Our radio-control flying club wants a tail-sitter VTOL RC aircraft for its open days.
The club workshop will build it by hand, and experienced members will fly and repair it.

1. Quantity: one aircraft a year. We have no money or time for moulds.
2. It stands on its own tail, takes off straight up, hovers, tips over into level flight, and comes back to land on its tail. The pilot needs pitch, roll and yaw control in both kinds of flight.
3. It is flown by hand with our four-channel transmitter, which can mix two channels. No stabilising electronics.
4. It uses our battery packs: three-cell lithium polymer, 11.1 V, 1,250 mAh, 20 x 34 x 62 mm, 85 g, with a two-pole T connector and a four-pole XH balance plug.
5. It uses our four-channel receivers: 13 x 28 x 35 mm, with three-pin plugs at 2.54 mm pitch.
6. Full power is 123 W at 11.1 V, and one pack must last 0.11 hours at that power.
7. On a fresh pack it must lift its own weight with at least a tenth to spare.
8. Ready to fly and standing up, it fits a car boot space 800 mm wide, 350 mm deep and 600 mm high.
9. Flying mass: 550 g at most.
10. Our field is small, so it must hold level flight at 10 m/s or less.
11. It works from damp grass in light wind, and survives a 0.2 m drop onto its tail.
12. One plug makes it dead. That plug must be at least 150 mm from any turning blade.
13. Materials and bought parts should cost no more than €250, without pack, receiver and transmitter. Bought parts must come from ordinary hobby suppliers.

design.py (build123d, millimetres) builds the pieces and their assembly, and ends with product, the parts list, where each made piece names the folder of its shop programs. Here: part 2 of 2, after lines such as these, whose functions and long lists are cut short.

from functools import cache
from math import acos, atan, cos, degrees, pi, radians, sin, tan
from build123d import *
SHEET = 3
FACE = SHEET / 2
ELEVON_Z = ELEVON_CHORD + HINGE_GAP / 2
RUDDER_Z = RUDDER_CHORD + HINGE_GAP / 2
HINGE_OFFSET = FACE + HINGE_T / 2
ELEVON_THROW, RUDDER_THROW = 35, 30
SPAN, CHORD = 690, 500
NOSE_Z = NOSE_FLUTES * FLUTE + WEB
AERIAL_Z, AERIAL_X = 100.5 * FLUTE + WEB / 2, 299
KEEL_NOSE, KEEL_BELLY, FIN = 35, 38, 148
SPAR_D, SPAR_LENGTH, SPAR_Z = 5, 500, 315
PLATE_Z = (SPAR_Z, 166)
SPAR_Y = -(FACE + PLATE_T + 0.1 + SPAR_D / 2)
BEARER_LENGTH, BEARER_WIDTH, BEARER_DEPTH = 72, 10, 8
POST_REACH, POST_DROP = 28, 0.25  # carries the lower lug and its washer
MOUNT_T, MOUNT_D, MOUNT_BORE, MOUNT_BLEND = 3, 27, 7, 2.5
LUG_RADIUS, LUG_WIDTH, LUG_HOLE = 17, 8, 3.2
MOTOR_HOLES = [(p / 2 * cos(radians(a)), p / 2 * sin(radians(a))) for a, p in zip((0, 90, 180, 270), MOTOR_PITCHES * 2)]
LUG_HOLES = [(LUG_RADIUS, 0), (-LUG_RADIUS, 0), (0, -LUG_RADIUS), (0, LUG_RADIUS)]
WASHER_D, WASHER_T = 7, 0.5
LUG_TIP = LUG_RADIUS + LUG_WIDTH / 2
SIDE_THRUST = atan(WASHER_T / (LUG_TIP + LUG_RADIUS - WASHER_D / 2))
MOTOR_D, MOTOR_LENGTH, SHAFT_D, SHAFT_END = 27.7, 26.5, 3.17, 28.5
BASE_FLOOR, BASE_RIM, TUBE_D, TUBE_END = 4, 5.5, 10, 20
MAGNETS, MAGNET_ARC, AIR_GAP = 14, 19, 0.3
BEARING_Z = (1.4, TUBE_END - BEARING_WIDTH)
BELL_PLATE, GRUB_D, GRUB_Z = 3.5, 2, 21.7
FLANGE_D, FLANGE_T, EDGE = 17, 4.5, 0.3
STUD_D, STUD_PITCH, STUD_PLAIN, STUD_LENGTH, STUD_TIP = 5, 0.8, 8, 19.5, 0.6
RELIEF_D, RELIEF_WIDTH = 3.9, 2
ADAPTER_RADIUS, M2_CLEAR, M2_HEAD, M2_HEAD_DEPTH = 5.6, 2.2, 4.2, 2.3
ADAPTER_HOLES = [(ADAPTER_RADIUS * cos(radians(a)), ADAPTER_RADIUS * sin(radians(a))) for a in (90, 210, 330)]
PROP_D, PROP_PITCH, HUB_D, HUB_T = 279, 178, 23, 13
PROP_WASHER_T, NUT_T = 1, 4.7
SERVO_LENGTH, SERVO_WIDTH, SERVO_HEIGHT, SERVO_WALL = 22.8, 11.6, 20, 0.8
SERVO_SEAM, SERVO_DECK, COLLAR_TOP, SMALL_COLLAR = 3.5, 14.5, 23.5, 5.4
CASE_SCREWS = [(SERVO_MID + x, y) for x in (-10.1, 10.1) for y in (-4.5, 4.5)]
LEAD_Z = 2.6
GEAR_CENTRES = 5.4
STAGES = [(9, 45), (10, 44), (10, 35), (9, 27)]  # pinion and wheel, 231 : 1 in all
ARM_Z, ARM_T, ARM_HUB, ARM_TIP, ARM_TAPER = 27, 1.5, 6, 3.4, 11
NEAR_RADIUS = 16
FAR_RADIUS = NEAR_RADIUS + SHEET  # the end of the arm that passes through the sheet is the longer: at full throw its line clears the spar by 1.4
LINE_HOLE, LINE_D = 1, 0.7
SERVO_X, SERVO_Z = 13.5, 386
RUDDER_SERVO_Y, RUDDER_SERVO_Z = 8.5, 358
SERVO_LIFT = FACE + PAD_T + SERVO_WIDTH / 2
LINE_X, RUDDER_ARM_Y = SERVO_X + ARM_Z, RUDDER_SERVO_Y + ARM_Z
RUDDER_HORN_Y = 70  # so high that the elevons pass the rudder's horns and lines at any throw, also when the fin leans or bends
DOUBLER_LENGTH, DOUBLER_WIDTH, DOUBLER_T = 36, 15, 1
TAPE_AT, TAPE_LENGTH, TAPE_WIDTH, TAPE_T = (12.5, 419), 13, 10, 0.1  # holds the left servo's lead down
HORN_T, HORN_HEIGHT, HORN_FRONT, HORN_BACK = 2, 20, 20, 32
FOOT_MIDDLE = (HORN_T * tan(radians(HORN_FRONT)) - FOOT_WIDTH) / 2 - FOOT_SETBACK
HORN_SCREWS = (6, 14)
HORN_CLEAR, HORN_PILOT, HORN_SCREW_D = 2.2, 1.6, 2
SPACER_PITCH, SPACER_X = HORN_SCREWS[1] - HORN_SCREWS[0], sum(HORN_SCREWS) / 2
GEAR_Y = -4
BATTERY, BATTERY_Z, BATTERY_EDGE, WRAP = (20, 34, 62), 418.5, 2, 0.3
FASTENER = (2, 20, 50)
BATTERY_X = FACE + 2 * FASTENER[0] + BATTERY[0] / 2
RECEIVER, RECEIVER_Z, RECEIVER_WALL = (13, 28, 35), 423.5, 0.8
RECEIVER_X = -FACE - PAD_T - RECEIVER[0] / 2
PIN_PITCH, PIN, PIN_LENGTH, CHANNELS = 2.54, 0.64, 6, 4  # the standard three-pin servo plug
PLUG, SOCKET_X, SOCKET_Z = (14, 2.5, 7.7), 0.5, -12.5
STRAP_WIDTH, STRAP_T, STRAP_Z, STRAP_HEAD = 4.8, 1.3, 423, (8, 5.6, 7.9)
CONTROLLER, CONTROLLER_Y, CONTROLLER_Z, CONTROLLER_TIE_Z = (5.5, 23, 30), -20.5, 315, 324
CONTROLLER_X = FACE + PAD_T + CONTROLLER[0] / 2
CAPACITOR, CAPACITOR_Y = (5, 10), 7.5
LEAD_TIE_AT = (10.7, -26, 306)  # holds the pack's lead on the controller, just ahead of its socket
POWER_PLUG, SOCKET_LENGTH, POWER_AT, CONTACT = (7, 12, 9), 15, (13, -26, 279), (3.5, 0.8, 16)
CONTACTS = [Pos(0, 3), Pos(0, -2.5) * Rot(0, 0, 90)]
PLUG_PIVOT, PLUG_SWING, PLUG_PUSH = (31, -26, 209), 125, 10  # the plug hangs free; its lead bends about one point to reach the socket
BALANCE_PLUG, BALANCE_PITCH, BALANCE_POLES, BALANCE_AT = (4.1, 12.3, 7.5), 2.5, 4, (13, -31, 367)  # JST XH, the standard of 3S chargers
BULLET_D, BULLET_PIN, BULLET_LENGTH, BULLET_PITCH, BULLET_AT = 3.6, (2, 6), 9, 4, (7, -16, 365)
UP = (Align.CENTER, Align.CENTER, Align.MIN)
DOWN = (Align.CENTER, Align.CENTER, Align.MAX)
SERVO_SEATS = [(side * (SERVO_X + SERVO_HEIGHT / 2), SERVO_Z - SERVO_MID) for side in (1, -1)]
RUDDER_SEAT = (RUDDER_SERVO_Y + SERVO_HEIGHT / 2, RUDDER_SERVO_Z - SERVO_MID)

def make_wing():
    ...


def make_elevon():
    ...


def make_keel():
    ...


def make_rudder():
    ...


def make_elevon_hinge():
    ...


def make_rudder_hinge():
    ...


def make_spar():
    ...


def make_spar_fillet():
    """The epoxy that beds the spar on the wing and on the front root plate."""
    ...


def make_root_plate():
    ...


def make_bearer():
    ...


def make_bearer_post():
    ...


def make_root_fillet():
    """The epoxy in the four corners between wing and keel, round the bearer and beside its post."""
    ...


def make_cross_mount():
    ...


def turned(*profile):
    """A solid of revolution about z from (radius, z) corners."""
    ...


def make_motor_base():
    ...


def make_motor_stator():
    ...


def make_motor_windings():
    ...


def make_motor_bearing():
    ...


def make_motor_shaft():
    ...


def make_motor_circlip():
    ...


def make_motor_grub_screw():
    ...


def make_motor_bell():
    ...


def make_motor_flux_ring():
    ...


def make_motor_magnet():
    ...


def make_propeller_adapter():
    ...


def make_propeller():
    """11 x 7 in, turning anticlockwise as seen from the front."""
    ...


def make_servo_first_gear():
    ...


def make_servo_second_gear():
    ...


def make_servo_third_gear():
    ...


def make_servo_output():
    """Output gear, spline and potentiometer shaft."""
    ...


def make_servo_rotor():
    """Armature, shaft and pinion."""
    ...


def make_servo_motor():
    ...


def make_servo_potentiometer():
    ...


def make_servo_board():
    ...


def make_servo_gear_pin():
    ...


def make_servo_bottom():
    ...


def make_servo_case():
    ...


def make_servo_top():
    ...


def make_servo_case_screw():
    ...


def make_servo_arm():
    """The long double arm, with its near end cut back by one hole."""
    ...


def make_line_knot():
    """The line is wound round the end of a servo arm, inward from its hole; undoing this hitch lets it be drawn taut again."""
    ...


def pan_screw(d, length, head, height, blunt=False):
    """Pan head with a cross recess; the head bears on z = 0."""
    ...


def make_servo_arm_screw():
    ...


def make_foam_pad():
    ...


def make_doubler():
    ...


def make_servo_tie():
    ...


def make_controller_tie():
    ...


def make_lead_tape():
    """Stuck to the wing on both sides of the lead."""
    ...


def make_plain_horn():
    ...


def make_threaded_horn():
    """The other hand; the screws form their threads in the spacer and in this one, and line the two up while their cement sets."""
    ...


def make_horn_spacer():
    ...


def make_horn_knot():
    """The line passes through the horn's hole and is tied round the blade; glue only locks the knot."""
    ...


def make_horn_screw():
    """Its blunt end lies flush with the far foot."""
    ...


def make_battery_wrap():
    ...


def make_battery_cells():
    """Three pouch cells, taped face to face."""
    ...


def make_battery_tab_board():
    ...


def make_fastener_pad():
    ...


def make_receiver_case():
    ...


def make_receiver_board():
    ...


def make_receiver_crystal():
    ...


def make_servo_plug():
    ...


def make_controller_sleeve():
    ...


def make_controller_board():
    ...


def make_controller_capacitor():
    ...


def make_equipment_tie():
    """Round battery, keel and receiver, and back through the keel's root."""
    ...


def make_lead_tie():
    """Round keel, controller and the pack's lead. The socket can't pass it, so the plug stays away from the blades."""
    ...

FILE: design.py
def plug_body(length, align, depth):
    """Two blades stand as a T, so that the plug goes in one way only."""
    with BuildPart() as body:
        Box(*POWER_PLUG[:2], length, align=align)
        fillet(body.edges().filter_by(Axis.Z), 1.2)
        with Locations(CONTACTS):
            Box(*CONTACT[:2], 2 * depth, mode=Mode.SUBTRACT)
    return body.part


def make_power_socket():
    """On the pack's lead; its live contacts lie deep inside, where they can't be bridged."""
    return plug_body(SOCKET_LENGTH, UP, CONTACT[2] / 2 + 0.3)


def make_power_plug():
    return plug_body(POWER_PLUG[2], DOWN, CONTACT[2] / 2)


def make_plug_blade():
    with BuildPart() as blade:
        Box(*CONTACT)
    return blade.part


def make_balance_plug():
    """Four sunken contacts: the pack's two poles and the two junctions between its cells."""
    with BuildPart() as plug:
        Box(*BALANCE_PLUG, align=UP)
        with Locations((BALANCE_PLUG[0] / 2, 0, 0)), GridLocations(0, (BALANCE_POLES - 1) * BALANCE_PITCH, 1, 2):
            Box(1.6, 0.8, BALANCE_PLUG[2], align=UP)  # two ribs key it against reversal
        with GridLocations(0, BALANCE_PITCH, 1, BALANCE_POLES):
            Box(1, 1, BALANCE_PLUG[2] - 1, align=UP, mode=Mode.SUBTRACT)
    return plug.part


def make_bullet_pin():
    with BuildPart() as pin:
        Cylinder(BULLET_D / 2, BULLET_LENGTH, align=UP)
        Cylinder(BULLET_PIN[0] / 2, BULLET_PIN[1], align=DOWN)
    return pin.part


def make_bullet_socket():
    with BuildPart() as socket:
        Cylinder(BULLET_D / 2, BULLET_LENGTH, align=DOWN)
        Hole(BULLET_PIN[0] / 2, BULLET_PIN[1] + 0.5)
    return socket.part


# Standard parts

def make_mount_screw():
    return pan_screw(2.9, 9.5, 5.5, 2.4)


def make_motor_screw():
    with BuildPart() as screw:
        add(turned((0, -6), (1.2, -6), (1.5, -5.7), (1.5, -1.86), (3.36, 0), (0, 0)))
        with BuildSketch():
            RegularPolygon(1, 6, major_radius=False)
        extrude(amount=-1.3, mode=Mode.SUBTRACT)
    return screw.part


def make_adapter_screw():
    with BuildPart() as screw:
        add(turned((0, -5), (0.75, -5), (1, -4.75), (1, 0), (1.9, 0), (1.9, 1.8), (1.75, 2), (0, 2)))
        with BuildSketch(Plane.XY.offset(2)):
            RegularPolygon(0.75, 6, major_radius=False)
        extrude(amount=-1.1, mode=Mode.SUBTRACT)
    return screw.part


def washer(bore, outside, thick):
    with BuildPart() as ring:
        Cylinder(outside / 2, thick, align=UP)
        Hole(bore / 2)
    return ring.part


def make_thrust_washer():
    return washer(LUG_HOLE, WASHER_D, WASHER_T)


def make_propeller_washer():
    return washer(5.3, 10, PROP_WASHER_T)


def make_propeller_nut():
    with BuildPart() as nut:
        with BuildSketch():
            RegularPolygon(4, 6, major_radius=False)
        extrude(amount=NUT_T)
        add(turned((STUD_D / 2, 0), (4, 0), (4.8, 0.5), (4.8, NUT_T - 0.5), (4, NUT_T), (STUD_D / 2, NUT_T)), mode=Mode.INTERSECT)
    return nut.part


# Places

def place(origin, x_way, z_way):
    return Plane(origin, x_dir=x_way, z_dir=z_way).location


X, Y, Z = Vector(1, 0, 0), Vector(0, 1, 0), Vector(0, 0, 1)
IN_WING = [place((0, 0, 0), side * X, -side * Y) for side in (1, -1)]
IN_KEEL = place((0, 0, 0), Y, X)
MOUNT = Pos(0, 0, NOSE_Z + LUG_TIP * tan(SIDE_THRUST)) * Rot(0, -degrees(SIDE_THRUST), 0)
MOTOR = MOUNT * Pos(0, 0, MOUNT_T)
ADAPTER = MOTOR * Pos(0, 0, MOTOR_LENGTH)
HUB = ADAPTER * Pos(0, 0, FLANGE_T)
THRUST = Plane(MOTOR).z_dir

SURFACES = ("left elevon", "right elevon", "rudder")
SERVO_NAMES = ("left servo", "right servo", "rudder servo")
OUTBOARD, OUTWARD = (X, -X, Y), (Y, Y, X)  # each servo's shaft, and the normal of the sheet that it lies on
SERVOS = [place(at, -Z, way) for at, way in zip([(SERVO_X, SERVO_LIFT, SERVO_Z), (-SERVO_X, SERVO_LIFT, SERVO_Z), (SERVO_LIFT, RUDDER_SERVO_Y, RUDDER_SERVO_Z)], OUTBOARD)]
ARMS = [place(at.position, normal.cross(way), way) for at, normal, way in zip(SERVOS, OUTWARD, OUTBOARD)]
SEATS = [*(place((x, FACE, z), -Z, Y) for x, z in SERVO_SEATS), place((FACE, *RUDDER_SEAT), -Z, X)]
HINGES = [Vector(LINE_X, HINGE_OFFSET, ELEVON_Z), Vector(-LINE_X, HINGE_OFFSET, ELEVON_Z), Vector(HINGE_OFFSET, RUDDER_HORN_Y, RUDDER_Z)]
FEET, SCREW_SIDE = (X, -X, -Y), (Y, -Y, X)
HORN_ROOTS = [hinge - normal * FACE - foot * HORN_T / 2 for hinge, normal, foot in zip(HINGES, OUTWARD, FEET)]  # midway between the two feet
PLAIN_HORNS = [place(root + side * HINGE_OFFSET, foot, side) for root, foot, side in zip(HORN_ROOTS, FEET, SCREW_SIDE)]
THREADED_HORNS = [place(root - side * HINGE_OFFSET, foot, -side) for root, foot, side in zip(HORN_ROOTS, FEET, SCREW_SIDE)]
HORN_KNOTS = [at * Location((HORN_T / 2, 0, 0), (0, 0, turn)) for pair in zip(PLAIN_HORNS, THREADED_HORNS) for at, turn in zip(pair, (180, 0))]

PACK = Pos(BATTERY_X, GEAR_Y - BATTERY[1] / 2, BATTERY_Z)
RADIO = Pos(RECEIVER_X, GEAR_Y - RECEIVER[1] / 2, RECEIVER_Z)
DRIVER = Pos(CONTROLLER_X, CONTROLLER_Y, CONTROLLER_Z)
PLUGS = [RADIO * Pos(SOCKET_X, ((CHANNELS - 1) / 2 - k) * PIN_PITCH, SOCKET_Z) for k in range(CHANNELS)]
POWER = Pos(POWER_AT)
UNPLUGGED = Pos(PLUG_PIVOT) * Rot(0, PLUG_SWING, 0) * Pos(-Vector(PLUG_PIVOT) - Z * PLUG_PUSH) * POWER
BULLETS = [Pos(BULLET_AT) * Pos(0, k * BULLET_PITCH) for k in (-1, 0, 1)]
FASTENER_Y = GEAR_Y - BATTERY[1] + BATTERY_EDGE + FASTENER[1] / 2


# Wiring

WIRE_GAP = 0.05


def wire(points, d, finish, on_plug=0):
    """A wire on the airframe, led smoothly through the points; the last on_plug of them go with the power plug."""
    points = [Vector(p) for p in points]
    legs = [(b - a).normalized() for a, b in zip(points, points[1:])]
    ways = [(a + b).normalized() for a, b in zip([legs[0], *legs], [*legs, legs[-1]])]
    bodies = ["airframe"] * (len(points) - on_plug) + ["power plug"] * on_plug
    return {"d": d, "finish": f"{finish} plastic", "through": [[body, list(p), list(way)] for body, p, way in zip(bodies, points, ways)]}


def lead(route, d, colours, on_plug=0):
    """Wires side by side; each point of the route ends in the direction across them."""
    offsets = [(k - (len(colours) - 1) / 2) * (d + WIRE_GAP) for k in range(len(colours))]
    return [wire([Vector(x, y, z) + across * offset for x, y, z, across in route], d, colour, on_plug) for offset, colour in zip(offsets, colours)]


def servo_exit(k):
    across = Plane(SERVOS[k]).y_dir * (1 if k == 0 else -1)
    return [(*(SERVOS[k] * Pos(x, 0, LEAD_Z - 0.2)).position, across) for x in (2.5, SERVO_WIDTH / 2 + 0.5)]


def plug_entry(k):
    return [(*(PLUGS[k] * Pos(-PLUG[0] - x, 0)).position, Z) for x in (3, 0)]


def control_lines(k):
    """The pull-pull pair of one surface: taut and straight from the two ends of the servo arm to the two horns."""
    beside = (HORN_T + LINE_D) / 2
    arm = (SERVOS[k] * Pos(0, 0, ARM_Z + beside)).position
    blade = HINGES[k] + FEET[k] * beside  # the line leaves on the side of the foot, where it doesn't chafe on the blade's edge
    lines = []
    for radius in (NEAR_RADIUS, -FAR_RADIUS):
        start, end = (centre + OUTWARD[k] * radius for centre in (arm, blade))
        way = (end - start).normalized()
        # The line is free all the way; its two airframe points only keep it straight
        run = ((f"{SERVO_NAMES[k]} output", start), ("airframe", start + way * NEAR_RADIUS * 1.5), ("airframe", end - way * NEAR_RADIUS * 1.5), (SURFACES[k], end))
        lines.append({"d": LINE_D, "finish": "white polyester", "through": [[body, list(point), list(way)] for body, point in run]})
    return lines


SIGNAL_D, PHASE_D, POWER_D, AERIAL_D, SLEEVE_D = 1, 1.8, 2.3, 1, 5  # phase leads are 20 AWG, supply leads 18 AWG, both in silicone
AT_BULLETS, AT_BLADES, AT_BALANCE = Y * BULLET_PITCH / (PHASE_D + WIRE_GAP), Y * 2.2, Y * BALANCE_PITCH / (SIGNAL_D + WIRE_GAP)  # the wires fan out to their contacts
SERVO_ROUTES = [
    [(13, 7.5, 376.7, Y), (10, 6.5, 380.5, Y), (11, 5, 400, Y), (12.5, 3.8, 419, Y), (8, 4.5, 434, Y), (0, 7.6, 445, Y), (-11, 7.6, 454, Y), (-19.5, 8.5, 468, X), (-19.5, 6, 476.5, X),
     (-19.5, 0, 479.5, X), (-20, -7, 475, X), (-22, -10, 464, X), (-27, -12, 443, X), (-39, -14, 419, X), (-42, -14, 410, Y), (-35, -14, 408.5, Y)],
    [(-13, 7.5, 376.7, Y), (-10, 6.5, 380.5, Y), (-8, 6, 405, Y), (-9, 4, 432, Y), (-18, 5, 455, Y), (-23.2, 8, 468, X), (-23.2, 5.5, 476, X),
     (-23.2, 0, 479, X), (-23.7, -7, 475, X), (-26, -10, 464, X), (-31, -13, 443, X), (-43, -17, 417, X), (-46.5, -17.5, 407, Y), (-38, -17.5, 405.5, Y)],
    [(8.3, 8, 348.7, X), (8.3, 5, 352.5, X), (6.5, 4.8, 372, X), (5.5, 6, 387, X), (5, 8.5, 412, Y), (5, 11.3, 436, Y), (0, 11.3, 445, Y), (-10, 11.3, 456, Y), (-21, 10.5, 469, X), (-21, 7, 478, X),
     (-21, 0, 481, X), (-22, -8.5, 476, X), (-24, -12.5, 464, X), (-29, -17, 444, X), (-38, -21, 422, X), (-44, -23, 417, Y), (-49, -24, 423, Y), (-45, -26, 429, Y), (-41, -26, 423, Y), (-40, -23, 412, Y), (-33, -20.5, 410, Y)]]
THROTTLE_ROUTE = [(6.25, -13, 326, Y), (6.25, -13, 332, Y), (5.5, -15, 341, Y), (0, -15, 347, Y), (-6, -15.5, 356, Y), (-16, -18, 381, Y), (-26, -22, 398, Y), (-30, -23, 407, Y)]
MOTOR_ROUTE = [(-6.7, -6.6, 479.2, (X - Y).normalized()), (-10.6, -10.6, 478.7, (X - Y).normalized()), (-12.5, -19, 477.8, X), (-9.5, -29, 475.5, Z), (-1, -34, 475, Z), (8.5, -30, 471, Z),
               (9.5, -19, 466, Z), (7, -11.5, 458, Y), (3.5, -9.5, 450, Y), (3.5, -9.5, 440, Y), (3.5, -9.5, 398, Y), (3.5, -9.5, 390, Y),
               *((*(BULLETS[1] * Pos(0, 0, BULLET_LENGTH + z)).position, AT_BULLETS) for z in (3, 0))]
PHASE_ROUTE = [*((*(BULLETS[1] * Pos(0, 0, -BULLET_LENGTH - z)).position, AT_BULLETS) for z in (0, 3)), (7, -23, 340, Y), (6.65, -23, 332, Y), (6.65, -23, 326, Y)]
BATTERY_ROUTE = [(16.5, -18, 389.5, X), (17, -18, 383, X), (24, -19, 365, X), (25, -21, 346, X), (19.5, -24, 325, X), *((*LEAD_TIE_AT[:2], LEAD_TIE_AT[2] + z, Y) for z in (3, -3)), (*(POWER * Pos(0, 0, SOCKET_LENGTH)).position, AT_BLADES)]
BALANCE_ROUTE = [(13, -27, 389.5, Y), (13, -27, 385, Y), *((*(Pos(BALANCE_AT) * Pos(0, 0, BALANCE_PLUG[2] + z)).position, AT_BALANCE) for z in (3, 0))]
CONTROLLER_ROUTE = [(5.25, -25, 300.5, Y), (5.25, -25.5, 294, Y), (4.8, -31, 281, Y), (8, -38, 266, X), (23, -39, 251.5, X), (32, -39, 242, X), (45, -37, 223, X), (58, -33, 208, X),
                    *((*(UNPLUGGED * Pos(0, 0, -POWER_PLUG[2] - z)).position, across) for z, across in ((12, Y), (0, AT_BLADES)))]
AERIAL_ROUTE = [(-4.8, -10, 434), (-11, -10, 436.5), (-12, -10, 441), (-13.5, -9, 447), (-22, -4, 452), (-60, -2.6, 450), (-100, -2.6, 450), (-112, -2.6, 446), (-205, -2.6, 385), (-288, -2.6, 337),
                (-299, -2.3, 331.5), (-303.5, -0.6, 328.5), *[(x, 0, AERIAL_Z) for x in (-AERIAL_X - 2, -AERIAL_X + 8, AERIAL_X - 8, AERIAL_X + 2)], (313, 0, 320), (324, 0, 307), (345, 0, 270)]

if __name__ == "__main__":
    assembly = Compound(children=[
        IN_WING[0] * make_wing(),  # Wing-1
        IN_KEEL * make_keel(),  # Keel-1
        *[at * make_elevon() for at in IN_WING],  # Elevon
        IN_KEEL * make_rudder(),  # Rudder-1
        *[Pos(0, HINGE_OFFSET, ELEVON_Z) * at * make_elevon_hinge() for at in IN_WING],  # Elevon hinge
        Pos(HINGE_OFFSET, 0, RUDDER_Z) * IN_KEEL * make_rudder_hinge(),  # Rudder hinge-1
        *[Pos(0, -FACE, z) * IN_WING[0] * make_root_plate() for z in PLATE_Z],  # Root plate
        place((0, SPAR_Y, SPAR_Z), -Z, X) * make_spar(),  # Spar-1
        place((0, SPAR_Y, SPAR_Z), -Z, X) * make_spar_fillet(),  # Spar fillet-1
        Pos(0, 0, NOSE_Z - BEARER_DEPTH) * make_bearer(),  # Bearer-1
        Pos(0, 0, NOSE_Z - BEARER_DEPTH) * make_bearer_post(),  # Bearer post-1
        make_root_fillet(),  # Root fillet-1
        Pos(*LUG_HOLES[0], NOSE_Z) * make_thrust_washer(),  # Thrust washer-1
        Pos(*LUG_HOLES[2], NOSE_Z - POST_DROP) * make_thrust_washer(),  # Thrust washer-2
        MOUNT * make_cross_mount(),  # Cross mount-1
        *[MOTOR * Pos(at) * make_mount_screw() for at in LUG_HOLES[:3]],  # Mount screw
        *[MOUNT * Location((*at, 0.09), (180, 0, 0)) * make_motor_screw() for at in MOTOR_HOLES],  # Motor screw
        MOTOR * make_motor_base(),  # Motor base-1
        MOTOR * make_motor_stator(),  # Motor stator-1
        MOTOR * make_motor_windings(),  # Motor windings-1
        *[MOTOR * Pos(0, 0, z) * make_motor_bearing() for z in BEARING_Z],  # Motor bearing
        MOTOR * make_motor_shaft(),  # Motor shaft-1
        MOTOR * make_motor_circlip(),  # Motor circlip-1
        MOTOR * make_motor_grub_screw(),  # Motor grub screw-1
        MOTOR * make_motor_bell(),  # Motor bell-1
        MOTOR * make_motor_flux_ring(),  # Motor flux ring-1
        *[MOTOR * at * make_motor_magnet() for at in PolarLocations(0, MAGNETS)],  # Motor magnet
        ADAPTER * make_propeller_adapter(),  # Propeller adapter-1
        *[HUB * Pos(*at, -M2_HEAD_DEPTH) * make_adapter_screw() for at in ADAPTER_HOLES],  # Adapter screw
        HUB * make_propeller(),  # Propeller-1
        HUB * Pos(0, 0, HUB_T) * make_propeller_washer(),  # Propeller washer-1
        HUB * Pos(0, 0, HUB_T + PROP_WASHER_T) * make_propeller_nut(),  # Propeller nut-1
        *[at * make_servo_bottom() for at in SERVOS],  # Servo bottom
        *[at * make_servo_case() for at in SERVOS],  # Servo case
        *[at * make_servo_top() for at in SERVOS],  # Servo top
        *[at * Pos(xy) * make_servo_case_screw() for at in SERVOS for xy in CASE_SCREWS],  # Servo case screw
        *[at * make_servo_board() for at in SERVOS],  # Servo board
        *[at * make_servo_potentiometer() for at in SERVOS],  # Servo potentiometer
        *[at * Pos(-2 * GEAR_CENTRES, 0) * make_servo_motor() for at in SERVOS],  # Servo motor
        *[at * Pos(-2 * GEAR_CENTRES, 0) * make_servo_rotor() for at in SERVOS],  # Servo rotor
        *[at * Pos(-GEAR_CENTRES, 0) * make_servo_gear_pin() for at in SERVOS],  # Servo gear pin
        *[at * Pos(-GEAR_CENTRES, 0) * make_servo_first_gear() for at in SERVOS],  # Servo first gear
        *[at * make_servo_second_gear() for at in SERVOS],  # Servo second gear
        *[at * Pos(-GEAR_CENTRES, 0) * make_servo_third_gear() for at in SERVOS],  # Servo third gear
        *[at * make_servo_output() for at in SERVOS],  # Servo output
        *[at * make_servo_arm() for at in ARMS],  # Servo arm
        *[at * Pos(0, 0, ARM_Z + ARM_T / 2) * make_servo_arm_screw() for at in SERVOS],  # Servo arm screw
        *[at * Location((0, y, ARM_Z), (0, 0, turn)) * make_line_knot() for at in ARMS for y, turn in ((NEAR_RADIUS, 0), (-FAR_RADIUS, 180))],  # Line knot
        *[at * make_foam_pad() for at in SEATS],  # Foam pad
        place((-FACE, RADIO.position.Y, RECEIVER_Z), Z, -X) * make_foam_pad(),  # Foam pad-4
        place((FACE, CONTROLLER_Y, CONTROLLER_Z), Z, X) * make_foam_pad(),  # Foam pad-5
        *[at * Pos(0, 0, -SHEET - DOUBLER_T) * make_doubler() for at in SEATS],  # Doubler
        *[at * make_servo_tie() for at in SEATS],  # Servo tie
        *[at * make_plain_horn() for at in PLAIN_HORNS],  # Plain horn
        *[at * make_threaded_horn() for at in THREADED_HORNS],  # Threaded horn
        *[at * Pos(SPACER_X, FOOT_MIDDLE, -SHEET) * make_horn_spacer() for at in THREADED_HORNS],  # Horn spacer
        *[at * Pos(x, -FOOT_MIDDLE, HORN_T) * make_horn_screw() for at in PLAIN_HORNS for x in HORN_SCREWS],  # Horn screw
        *[at * make_horn_knot() for at in HORN_KNOTS],  # Horn knot
        Pos(TAPE_AT[0], FACE, TAPE_AT[1]) * make_lead_tape(),  # Lead tape-1
        Pos(FACE + FASTENER[0] / 2, FASTENER_Y, BATTERY_Z) * make_fastener_pad(),  # Hook pad-1
        Pos(FACE + FASTENER[0] * 1.5, FASTENER_Y, BATTERY_Z) * make_fastener_pad(),  # Loop pad-1
        PACK * make_battery_wrap(),  # Battery wrap-1
        PACK * make_battery_cells(),  # Battery cells-1
        PACK * make_battery_tab_board(),  # Battery tab board-1
        RADIO * make_receiver_case(),  # Receiver case-1
        RADIO * make_receiver_board(),  # Receiver board-1
        RADIO * make_receiver_crystal(),  # Receiver crystal-1
        *[at * make_servo_plug() for at in PLUGS],  # Servo plug
        Pos(0, 0, STRAP_Z) * make_equipment_tie(),  # Equipment tie-1
        Pos(0, 0, LEAD_TIE_AT[2]) * make_lead_tie(),  # Lead tie-1
        DRIVER * make_controller_sleeve(),  # Controller sleeve-1
        DRIVER * make_controller_board(),  # Controller board-1
        DRIVER * Pos(0, CAPACITOR_Y, (1 - CONTROLLER[2]) / 2) * make_controller_capacitor(),  # Controller capacitor-1
        place((FACE, CONTROLLER_Y, CONTROLLER_TIE_Z), Y, X) * make_controller_tie(),  # Controller tie-1
        POWER * make_power_socket(),  # Power socket-1
        UNPLUGGED * make_power_plug(),  # Power plug-1
        *[UNPLUGGED * contact * make_plug_blade() for contact in CONTACTS],  # Plug blade
        Pos(BALANCE_AT) * make_balance_plug(),  # Balance plug-1
        *[at * make_bullet_pin() for at in BULLETS],  # Bullet pin
        *[at * make_bullet_socket() for at in BULLETS],  # Bullet socket
    ])

    def copies(name, count):
        return [f"{name}-{k}" for k in range(1, count + 1)]

    def unit(name, parts):
        return {piece: {"bought": name, "material": material, "finish": finish, "grams": grams} for piece, (material, finish, grams) in parts.items()}

    def tapped(d, pitch, holes, start, end):
        return [{"male": False, "d": d, "pitch": pitch, "from": [x, y, start], "to": [x, y, end]} for x, y in holes]

    def servo_copies(k):
        parts = ("bottom", "case", "top", "board", "potentiometer", "motor", "rotor", "gear pin", "first gear", "second gear", "third gear", "output", "arm", "arm screw")
        return [*(f"Servo {part}-{k + 1}" for part in parts), *copies("Servo case screw", 4 * k + 4)[4 * k:]]

    YELLOW, BLUE, WHITE, GOLD, SERVO_BLUE = "#f4f018 plastic", "#2470d0 plastic", "white plastic", "#d9ad48 anodised aluminium", "translucent #14308c plastic"
    TRAIN = (("output", 0), ("third gear", -GEAR_CENTRES), ("second gear", 0), ("first gear", -GEAR_CENTRES), ("rotor", -2 * GEAR_CENTRES))
    ROTOR = ["Motor shaft-1", "Motor circlip-1", "Motor grub screw-1", "Motor bell-1", "Motor flux ring-1", *copies("Motor magnet", MAGNETS)]
    STATOR = ["Motor base-1", "Motor stator-1", "Motor windings-1", *copies("Motor bearing", 2)]
    PANELS, SKINS, SEAT_SHEETS = ("Elevon-1", "Elevon-2", "Rudder-1"), ("Elevon hinge-1", "Elevon hinge-2", "Rudder hinge-1"), ("Wing-1", "Wing-1", "Keel-1")
    HINGE_AXES, THROWS = (X, X, Y), (ELEVON_THROW, ELEVON_THROW, RUDDER_THROW)

    pieces = {
        "Wing": {"folder": "wing", "material": "PP", "finish": YELLOW},
        "Elevon": {"folder": "elevon", "material": "PP", "finish": YELLOW},
        "Keel": {"folder": "keel", "material": "PP", "finish": BLUE},
        "Rudder": {"folder": "rudder", "material": "PP", "finish": BLUE},
        "Elevon hinge": {"folder": "elevon_hinge", "material": "PP", "finish": YELLOW, "flexible": True},
        "Rudder hinge": {"folder": "rudder_hinge", "material": "PP", "finish": BLUE, "flexible": True},
        "Root plate": {"folder": "root_plate", "material": "PVC", "finish": WHITE},
        # A hardwood
        "Bearer": {"folder": "bearer", "material": "cherry", "finish": "cherry"},
        "Bearer post": {"folder": "bearer_post", "material": "cherry", "finish": "cherry"},
        "Foam pad": {"folder": "foam_pad", "material": "foam", "finish": "white foam"},
        "Doubler": {"folder": "doubler", "material": "PVC", "finish": WHITE},
        "Plain horn": {"folder": "plain_horn", "material": "PVC", "finish": WHITE},
        "Threaded horn": {"folder": "threaded_horn", "material": "PVC", "finish": WHITE},
        "Horn spacer": {"folder": "horn_spacer", "material": "PVC", "finish": WHITE},
        "Spar": {"bought": "pultruded carbon tube 5 x 3 x 500", "material": "carbon fibre", "finish": "black plastic", "grams": 9.7},
        "Spar fillet": {"bought": "two-part epoxy resin", "material": "resin", "finish": "clear", "grams": 2.3},
        "Root fillet": {"bought": "two-part epoxy resin, slow setting", "material": "resin", "finish": "translucent #e4d85c plastic", "grams": 8},
        "Cross mount": {"bought": "cross mount for 22 mm outrunners, 16 / 19 pattern", "material": "aluminium", "finish": "black anodised", "grams": 5},
        "Propeller adapter": {"bought": "bolt-on propeller adapter M5 for 22 mm outrunners", "material": "aluminium", "finish": GOLD, "grams": 3.4,
                              "threads": [{"male": True, "d": STUD_D, "pitch": STUD_PITCH, "from": [0, 0, FLANGE_T + STUD_PLAIN + RELIEF_WIDTH], "to": [0, 0, FLANGE_T + STUD_LENGTH]}]},
        "Propeller": {"bought": "propeller 11 x 7 in, two blades", "material": "PA6-GF30", "finish": "#222222 plastic", "grams": 22},
        "Thrust washer": {"bought": "ISO7089 M3"},
        "Mount screw": {"bought": "TAPPING 2.9x9.5", "finish": "blackened steel"},
        "Motor screw": {"bought": "ISO10642 M3x6"},
        "Adapter screw": {"bought": "ISO4762 M2x5"},
        "Propeller washer": {"bought": "ISO7089 M5"},
        "Propeller nut": {"bought": "ISO4032 M5"},  # the propeller's drag tightens it
        "Horn screw": {"bought": "thread-forming screw for plastics 2 x 7, pan head", "material": "steel", "finish": "zinc steel", "grams": 0.25,
                       "threads": [{"male": True, "d": HORN_SCREW_D, "pitch": -0.9, "from": [0, 0, 0], "to": [0, 0, -SHEET - 2 * HORN_T]}]},
        # Polyester neither swells nor slackens in damp air
        **{knot: {"bought": f"pre-stretched braided polyester line 0.7, {end}", "material": "polyester cord", "finish": "white polyester", "flexible": True}
           for knot, end in (("Line knot", "servo end"), ("Horn knot", "horn end"))},
        "Lead tape": {"bought": "clear self-adhesive tape 10 mm", "material": "PET", "finish": "clear", "flexible": True},
        "Servo tie": {"bought": "cable tie 2.5 x 160, nylon, 80 N", "material": "pa66", "finish": "natural white nylon", "grams": 0.3, "flexible": True},
        "Controller tie": {"bought": "cable tie 2.5 x 160, nylon, 80 N", "material": "pa66", "finish": "natural white nylon", "grams": 0.3, "flexible": True},
        "Equipment tie": {"bought": "releasable cable tie 4.8 x 200, nylon, 220 N", "material": "pa66", "finish": "natural white nylon", "grams": 1.3, "flexible": True},
        "Lead tie": {"bought": "releasable cable tie 4.8 x 200, nylon, 220 N", "material": "pa66", "finish": "natural white nylon", "grams": 0.9, "flexible": True},
        "Servo plug": {"bought": "servo plug, three pins at 2.54", "material": "PA6", "finish": "black plastic", "grams": 0.5},
        "Power socket": {"bought": "two-pole T socket 30 A", "material": "PA6", "finish": "black plastic", "grams": 1.8},
        **unit("two-pole T plug 30 A", {"Power plug": ("PA6", "black plastic", 1), "Plug blade": ("brass", "brass", 0.4)}),
        "Balance plug": {"bought": "balance plug JST XH, four poles at 2.5", "material": "PA6", "finish": "black plastic", "grams": 0.5},
        **unit("2 mm bullet connector pair 20 A, in shrink sleeve", {"Bullet pin": ("brass", "black plastic", 0.4), "Bullet socket": ("brass", "black plastic", 0.4)}),
        **unit("self-adhesive hook-and-loop tape 20 x 50", {"Hook pad": ("fabric", "white fabric", 0.6), "Loop pad": ("fabric", "white fabric", 0.6)}),
        **unit("brushless outrunner motor 2212, 710 rpm/V, 11.1 V, 12 A, 57 g", {
            "Motor base": ("aluminium", GOLD, 7.1), "Motor stator": ("silicon steel", "steel", 14.5), "Motor windings": ("copper", "copper", 9.4), "Motor bearing": ("steel", "steel", 0.9),
            "Motor shaft": ("steel", "steel", 1.7), "Motor circlip": ("steel", "blackened steel", 0.1), "Motor grub screw": ("steel", "blackened steel", 0.06),
            "Motor bell": ("aluminium", GOLD, 4.2), "Motor flux ring": ("steel", "blackened steel", 9.5), "Motor magnet": ("neodymium", "nickel", 0.56)}),
        **unit("hobby servo micro 8 g, nylon gears, 4.8 to 6 V, 0.11 N m", {
            "Servo bottom": ("PC", SERVO_BLUE, 0.42), "Servo case": ("PC", SERVO_BLUE, 0.93), "Servo top": ("PC", SERVO_BLUE, 0.84), "Servo case screw": ("steel", "steel", 0.1),
            "Servo board": ("FR4", "green plastic", 0.5), "Servo potentiometer": ("PA6", "#1c4a34 plastic", 0.9), "Servo motor": ("steel", "steel", 2), "Servo rotor": ("copper on steel", "copper", 1.1),
            "Servo gear pin": ("steel", "steel", 0.06), "Servo first gear": ("PA6", WHITE, 0.08), "Servo second gear": ("PA6", WHITE, 0.08), "Servo third gear": ("PA6", WHITE, 0.1),
            "Servo output": ("PA6", WHITE, 0.28), "Servo arm": ("PA6", WHITE, 0.29), "Servo arm screw": ("steel", "steel", 0.12)}),
        **unit("lithium polymer battery pack 3S, 11.1 V, 1250 mAh", {
            "Battery wrap": ("PVC", "#2a82f0 plastic", 3.9), "Battery cells": ("lithium polymer pouch", "aluminium", 80), "Battery tab board": ("FR4", "green plastic", 1.2)}),
        **unit("four-channel micro receiver 5 V", {
            "Receiver case": ("ABS", "#28508c plastic", 2.5), "Receiver board": ("FR4", "green plastic", 8.5), "Receiver crystal": ("steel", "#28508c plastic", 1)}),
        **unit("brushless speed controller 25 A, 11.1 V, with 5 V regulator and low-voltage cut-off", {
            "Controller sleeve": ("PVC", WHITE, 0.7), "Controller board": ("FR4", "green plastic", 6), "Controller capacitor": ("aluminium", "black plastic", 0.5)}),
    }
    pieces["Motor base"]["threads"] = tapped(3, 0.5, MOTOR_HOLES, 0, BASE_FLOOR)
    pieces["Motor bell"]["threads"] = tapped(2, 0.4, ADAPTER_HOLES, MOTOR_LENGTH, MOTOR_LENGTH - BELL_PLATE)

    bodies = {"airframe": ["Wing-1"], "propeller": [*ROTOR, "Propeller adapter-1", *copies("Adapter screw", 3), "Propeller-1", "Propeller washer-1", "Propeller nut-1"],
              "power plug": ["Power plug-1", *copies("Plug blade", 2)]}
    joints = [{"name": "propeller", "type": "hinge", "on": "airframe", "moves": "propeller", "at": MOTOR.position, "axis": THRUST},
              {"name": "power plug", "type": "turn-slide", "on": "airframe", "moves": "power plug", "at": PLUG_PIVOT, "axis": Z, "about": -Y,
               "range": {"turn": [0, PLUG_SWING], "slide": [0, PLUG_PUSH]}, "slack": True}]
    # The speed is the motor's without load; at the rated torque the propeller turns at some 5,200 rpm and pulls 5.8 N.
    drives = [{"joint": "propeller", "by": ["Motor stator-1", "Motor flux ring-1"], "rated": 0.14, "peak": 0.15, "speed": 47000}]
    couples = []
    # Pads, doublers, horns, the lead's tape and the front root plate are stuck to the sheet too; listed is what carries their loads
    joins = [["Keel-1", "Wing-1", "glue"], ["Bearer-1", "Wing-1", "glue"], ["Bearer-1", "Bearer post-1", "glue"], ["Root plate-2", "Wing-1", "glue"],
             *(["Spar fillet-1", other, "glue"] for other in ("Wing-1", "Spar-1", "Root plate-1")),
             *(["Root fillet-1", other, "glue"] for other in ("Wing-1", "Keel-1", "Bearer-1", "Bearer post-1")),
             ["Loop pad-1", "Battery wrap-1", "glue"], ["Foam pad-4", "Receiver case-1", "glue"], ["Foam pad-5", "Controller sleeve-1", "glue"],
             *(["Equipment tie-1", other, "tie"] for other in ("Keel-1", "Battery wrap-1", "Receiver case-1")),
             *(["Controller tie-1", other, "tie"] for other in ("Keel-1", "Controller sleeve-1")),
             *(["Lead tie-1", other, "tie"] for other in ("Keel-1", "Controller sleeve-1")),
             *([plug, "Receiver board-1", "press"] for plug in copies("Servo plug", CHANNELS))]
    order = [
        {"put": ["Wing-1"]},
        {"put": list(SKINS[:2]), "from": Y, "travel": 20},
        {"put": list(PANELS[:2]), "from": -Z, "travel": 20},
        {"put": ["Bearer-1"], "from": Y, "travel": 20},
        {"put": ["Bearer post-1"], "from": -Y, "travel": 20},
        {"group": "keel", "steps": [{"put": ["Keel-1"]}, {"put": [SKINS[2]], "from": X, "travel": 20}, {"put": [PANELS[2]], "from": -Z, "travel": 20}]},
        {"put": ["@keel"], "from": -Z, "travel": 480},
        {"put": copies("Root plate", 2), "from": X, "travel": 30},
        {"put": ["Spar-1"], "from": X, "travel": 260},
        {"put": ["Spar fillet-1"], "in_place": "poured"},
        {"put": ["Root fillet-1"], "in_place": "poured"},
        {"put": copies("Thrust washer", 2), "from": Z, "travel": 40},
        {"group": "motor", "steps": [{"put": [*STATOR, *ROTOR]}, {"put": ["Cross mount-1"], "from": -THRUST, "travel": 15}, {"put": copies("Motor screw", 4), "from": -THRUST, "travel": 15}]},
        {"put": ["@motor"], "from": Z, "travel": 45},
        {"put": copies("Mount screw", 3), "from": THRUST, "travel": 40},
    ]

    for k, (surface, servo) in enumerate(zip(SURFACES, SERVO_NAMES)):
        n = k + 1
        knots, horn_knots, screws = (copies(name, 2 * n)[-2:] for name in ("Line knot", "Horn knot", "Horn screw"))
        bodies[surface] = [PANELS[k], f"Plain horn-{n}", f"Threaded horn-{n}", f"Horn spacer-{n}", *screws, *horn_knots]
        joints.append({"name": surface, "type": "hinge", "on": "airframe", "moves": surface, "at": HINGES[k], "axis": HINGE_AXES[k], "range": [-THROWS[k], THROWS[k]], "flexes": SKINS[k]})
        drives.append({"joint": surface, "by": [f"Servo case-{n}", f"Servo output-{n}"], "rated": 0.04, "peak": 0.11, "speed": 350})
        for part, x in TRAIN:
            bodies[f"{servo} {part}"] = [f"Servo {part}-{n}"]
            joints.append({"name": f"{servo} {part}", "type": "hinge", "on": "airframe", "moves": f"{servo} {part}", "at": (SERVOS[k] * Pos(x, 0, SERVO_DECK)).position, "axis": HINGE_AXES[k]})
        bodies[f"{servo} output"] += [f"Servo arm-{n}", f"Servo arm screw-{n}", *knots]
        # The servo pulls the surface by its two lines, knotted to the arm and to the horns; the couple is stated from the surface
        couples.append({"follows": f"{servo} output", "drive": surface, "ratio": 1, "cable": True})
        for (slow, _), (fast, _), (pinion, wheel) in zip(TRAIN, TRAIN[1:], STAGES[::-1]):
            couples.append({"follows": f"{servo} {fast}", "drive": f"{servo} {slow}", "ratio": -wheel / pinion, "between": [f"Servo {fast}-{n}", f"Servo {slow}-{n}"]})
        joins += [[SKINS[k], SEAT_SHEETS[k], "weld"], [SKINS[k], PANELS[k], "weld"], [f"Horn spacer-{n}", f"Threaded horn-{n}", "glue"], [f"Foam pad-{n}", f"Servo case-{n}", "glue"],
                  *([f"Servo tie-{n}", other, "tie"] for other in (f"Servo case-{n}", f"Doubler-{n}"))]
        order += [
            {"put": [f"Foam pad-{n}"], "from": OUTWARD[k], "travel": 20},
            {"put": servo_copies(k), "from": OUTWARD[k], "travel": 30},
            {"put": [f"Doubler-{n}"], "from": -OUTWARD[k], "travel": 8},
            {"put": [f"Servo tie-{n}"], "in_place": "tied"},
            {"put": [f"Threaded horn-{n}"], "from": -SCREW_SIDE[k], "travel": 20},
            {"put": [f"Horn spacer-{n}"], "from": SCREW_SIDE[k], "travel": 10},
            {"put": [f"Plain horn-{n}"], "from": SCREW_SIDE[k], "travel": 20},
            {"put": screws, "from": SCREW_SIDE[k], "travel": 20},
            {"put": horn_knots, "in_place": "tied"},
            {"put": knots, "in_place": "tied"},
        ]

    order += [
        {"put": ["Propeller adapter-1"], "from": THRUST, "travel": 15},
        {"put": copies("Adapter screw", 3), "from": THRUST, "travel": 35},
        {"put": ["Foam pad-5"], "from": X, "travel": 20},
        {"put": ["Controller sleeve-1", "Controller board-1", "Controller capacitor-1"], "from": X, "travel": 30},
        {"put": ["Controller tie-1"], "in_place": "tied"},
        *({"put": [f"Bullet pin-{n}", f"Bullet socket-{n}"], "from": X, "travel": 20} for n in (1, 2, 3)),
        {"put": ["Foam pad-4"], "from": -X, "travel": 20},
        {"put": ["Receiver case-1", "Receiver board-1", "Receiver crystal-1"], "from": -Y, "travel": 50},
        {"put": ["Hook pad-1", "Loop pad-1"], "from": X, "travel": 20},
        {"put": ["Battery wrap-1", "Battery cells-1", "Battery tab board-1"], "from": -Y, "travel": 50},
        {"put": ["Equipment tie-1"], "in_place": "tied"},
        *({"put": [plug], "from": -X, "travel": 20} for plug in copies("Servo plug", CHANNELS)),
        {"put": ["Lead tape-1"], "from": Y, "travel": 20},
        {"put": ["Balance plug-1"], "from": -Y, "travel": 20},
        *({"put": [copy], "from": THRUST, "travel": 30} for copy in ("Propeller-1", "Propeller washer-1", "Propeller nut-1")),
        {"put": ["Power socket-1"], "from": -Y, "travel": 30},
        {"put": ["Lead tie-1"], "in_place": "tied"},
        {"put": ["Power plug-1", "Plug blade-1", "Plug blade-2"], "from": -Y, "travel": 20},
    ]

    product = {
        "name": "Tail-sitter VTOL model aircraft",
        "yearly": 1,
        "pieces": pieces,
        "bodies": bodies,
        "joins": joins,
        "joints": joints,
        "couples": couples,
        "drives": drives,
        "balances": True,
        # 11.1 V, 12 A: battery - power socket and plug, which are the main switch - speed controller - three bullet connectors - motor.
        #   The controller reads the rotor from the windings, and stops it at closed throttle, on loss of signal and at low voltage.
        # there is no fuse, and the pack has no protection board of its own.
        #   The aircraft stands unplugged, so the controller's long lead is dead; held at the controller, it and its plug end 40 short of the propeller.
        # 5 V, 1.5 A: the controller's regulator - throttle lead - receiver, whose pin header feeds the three servos, 0.4 A each at stall.
        # Signals: aerial - receiver; its four channels go to the left elevon, right elevon and rudder servos and to the controller.
        #   Each servo's board drives its own motor from its own potentiometer.
        # Charging: the pack comes off and is charged through its power socket, while the charger watches and evens out each cell through the balance lead.
        "cables": [
            *(line for k in range(3) for line in control_lines(k)),
            *(core for k, route in enumerate(SERVO_ROUTES) for core in lead([*servo_exit(k), *route, *plug_entry(k)], SIGNAL_D, ("black", "red", "yellow"))),
            *lead([*THROTTLE_ROUTE, *plug_entry(3)], SIGNAL_D, ("black", "red", "orange")),
            *(core for route in (MOTOR_ROUTE, PHASE_ROUTE) for core in lead(route, PHASE_D, ("black", "yellow", "red"))),
            *lead(BATTERY_ROUTE, POWER_D, ("white", "red")),
            *lead(BALANCE_ROUTE, SIGNAL_D, ("black", "blue", "yellow", "red")),
            *lead(CONTROLLER_ROUTE, POWER_D, ("black", "red"), on_plug=4),
            *(wire([point[:3] for point in part], SLEEVE_D, "black", on_plug) for part, on_plug in ((BATTERY_ROUTE[-3:], 0), (CONTROLLER_ROUTE[4:6], 0), (CONTROLLER_ROUTE[-2:], 2))),  # shrink sleeves
            wire(AERIAL_ROUTE, AERIAL_D, "#4a4020"),
        ],
        "order": order,
        "show": [
            {"move": {"power plug.turn": PLUG_SWING}, "seconds": 0.6},
            {"move": {"power plug.slide": PLUG_PUSH}, "seconds": 0.3},
            {"move": {"propeller": 720}, "seconds": 0.7, "steady": True},
            {"move": {"propeller": 1620, "left elevon": ELEVON_THROW, "right elevon": ELEVON_THROW}, "seconds": 0.7, "steady": True},
            {"move": {"propeller": 2880, "left elevon": -ELEVON_THROW, "right elevon": -ELEVON_THROW}, "seconds": 1, "steady": True},
            {"move": {"propeller": 3960, "left elevon": ELEVON_THROW}, "seconds": 0.9, "steady": True},
            {"move": {"propeller": 4860, "left elevon": 0, "right elevon": 0, "rudder": RUDDER_THROW}, "seconds": 0.7, "steady": True},
            {"move": {"propeller": 5940, "rudder": -RUDDER_THROW}, "seconds": 0.9, "steady": True},
            {"move": {"propeller": 6480, "rudder": 0}, "seconds": 0.5, "steady": True},
        ],
        # The flying mass includes some 25 g of wire and line.
        "spec": {"grams": 470, "size": [SPAN, 2 * FIN, 525], "volts": 11.1, "watts": 123, "run_hours": 0.11,
                 "loads": [{"on": "Propeller-1", "newtons": 7, "way": THRUST, "at": HUB.position}]},
    }
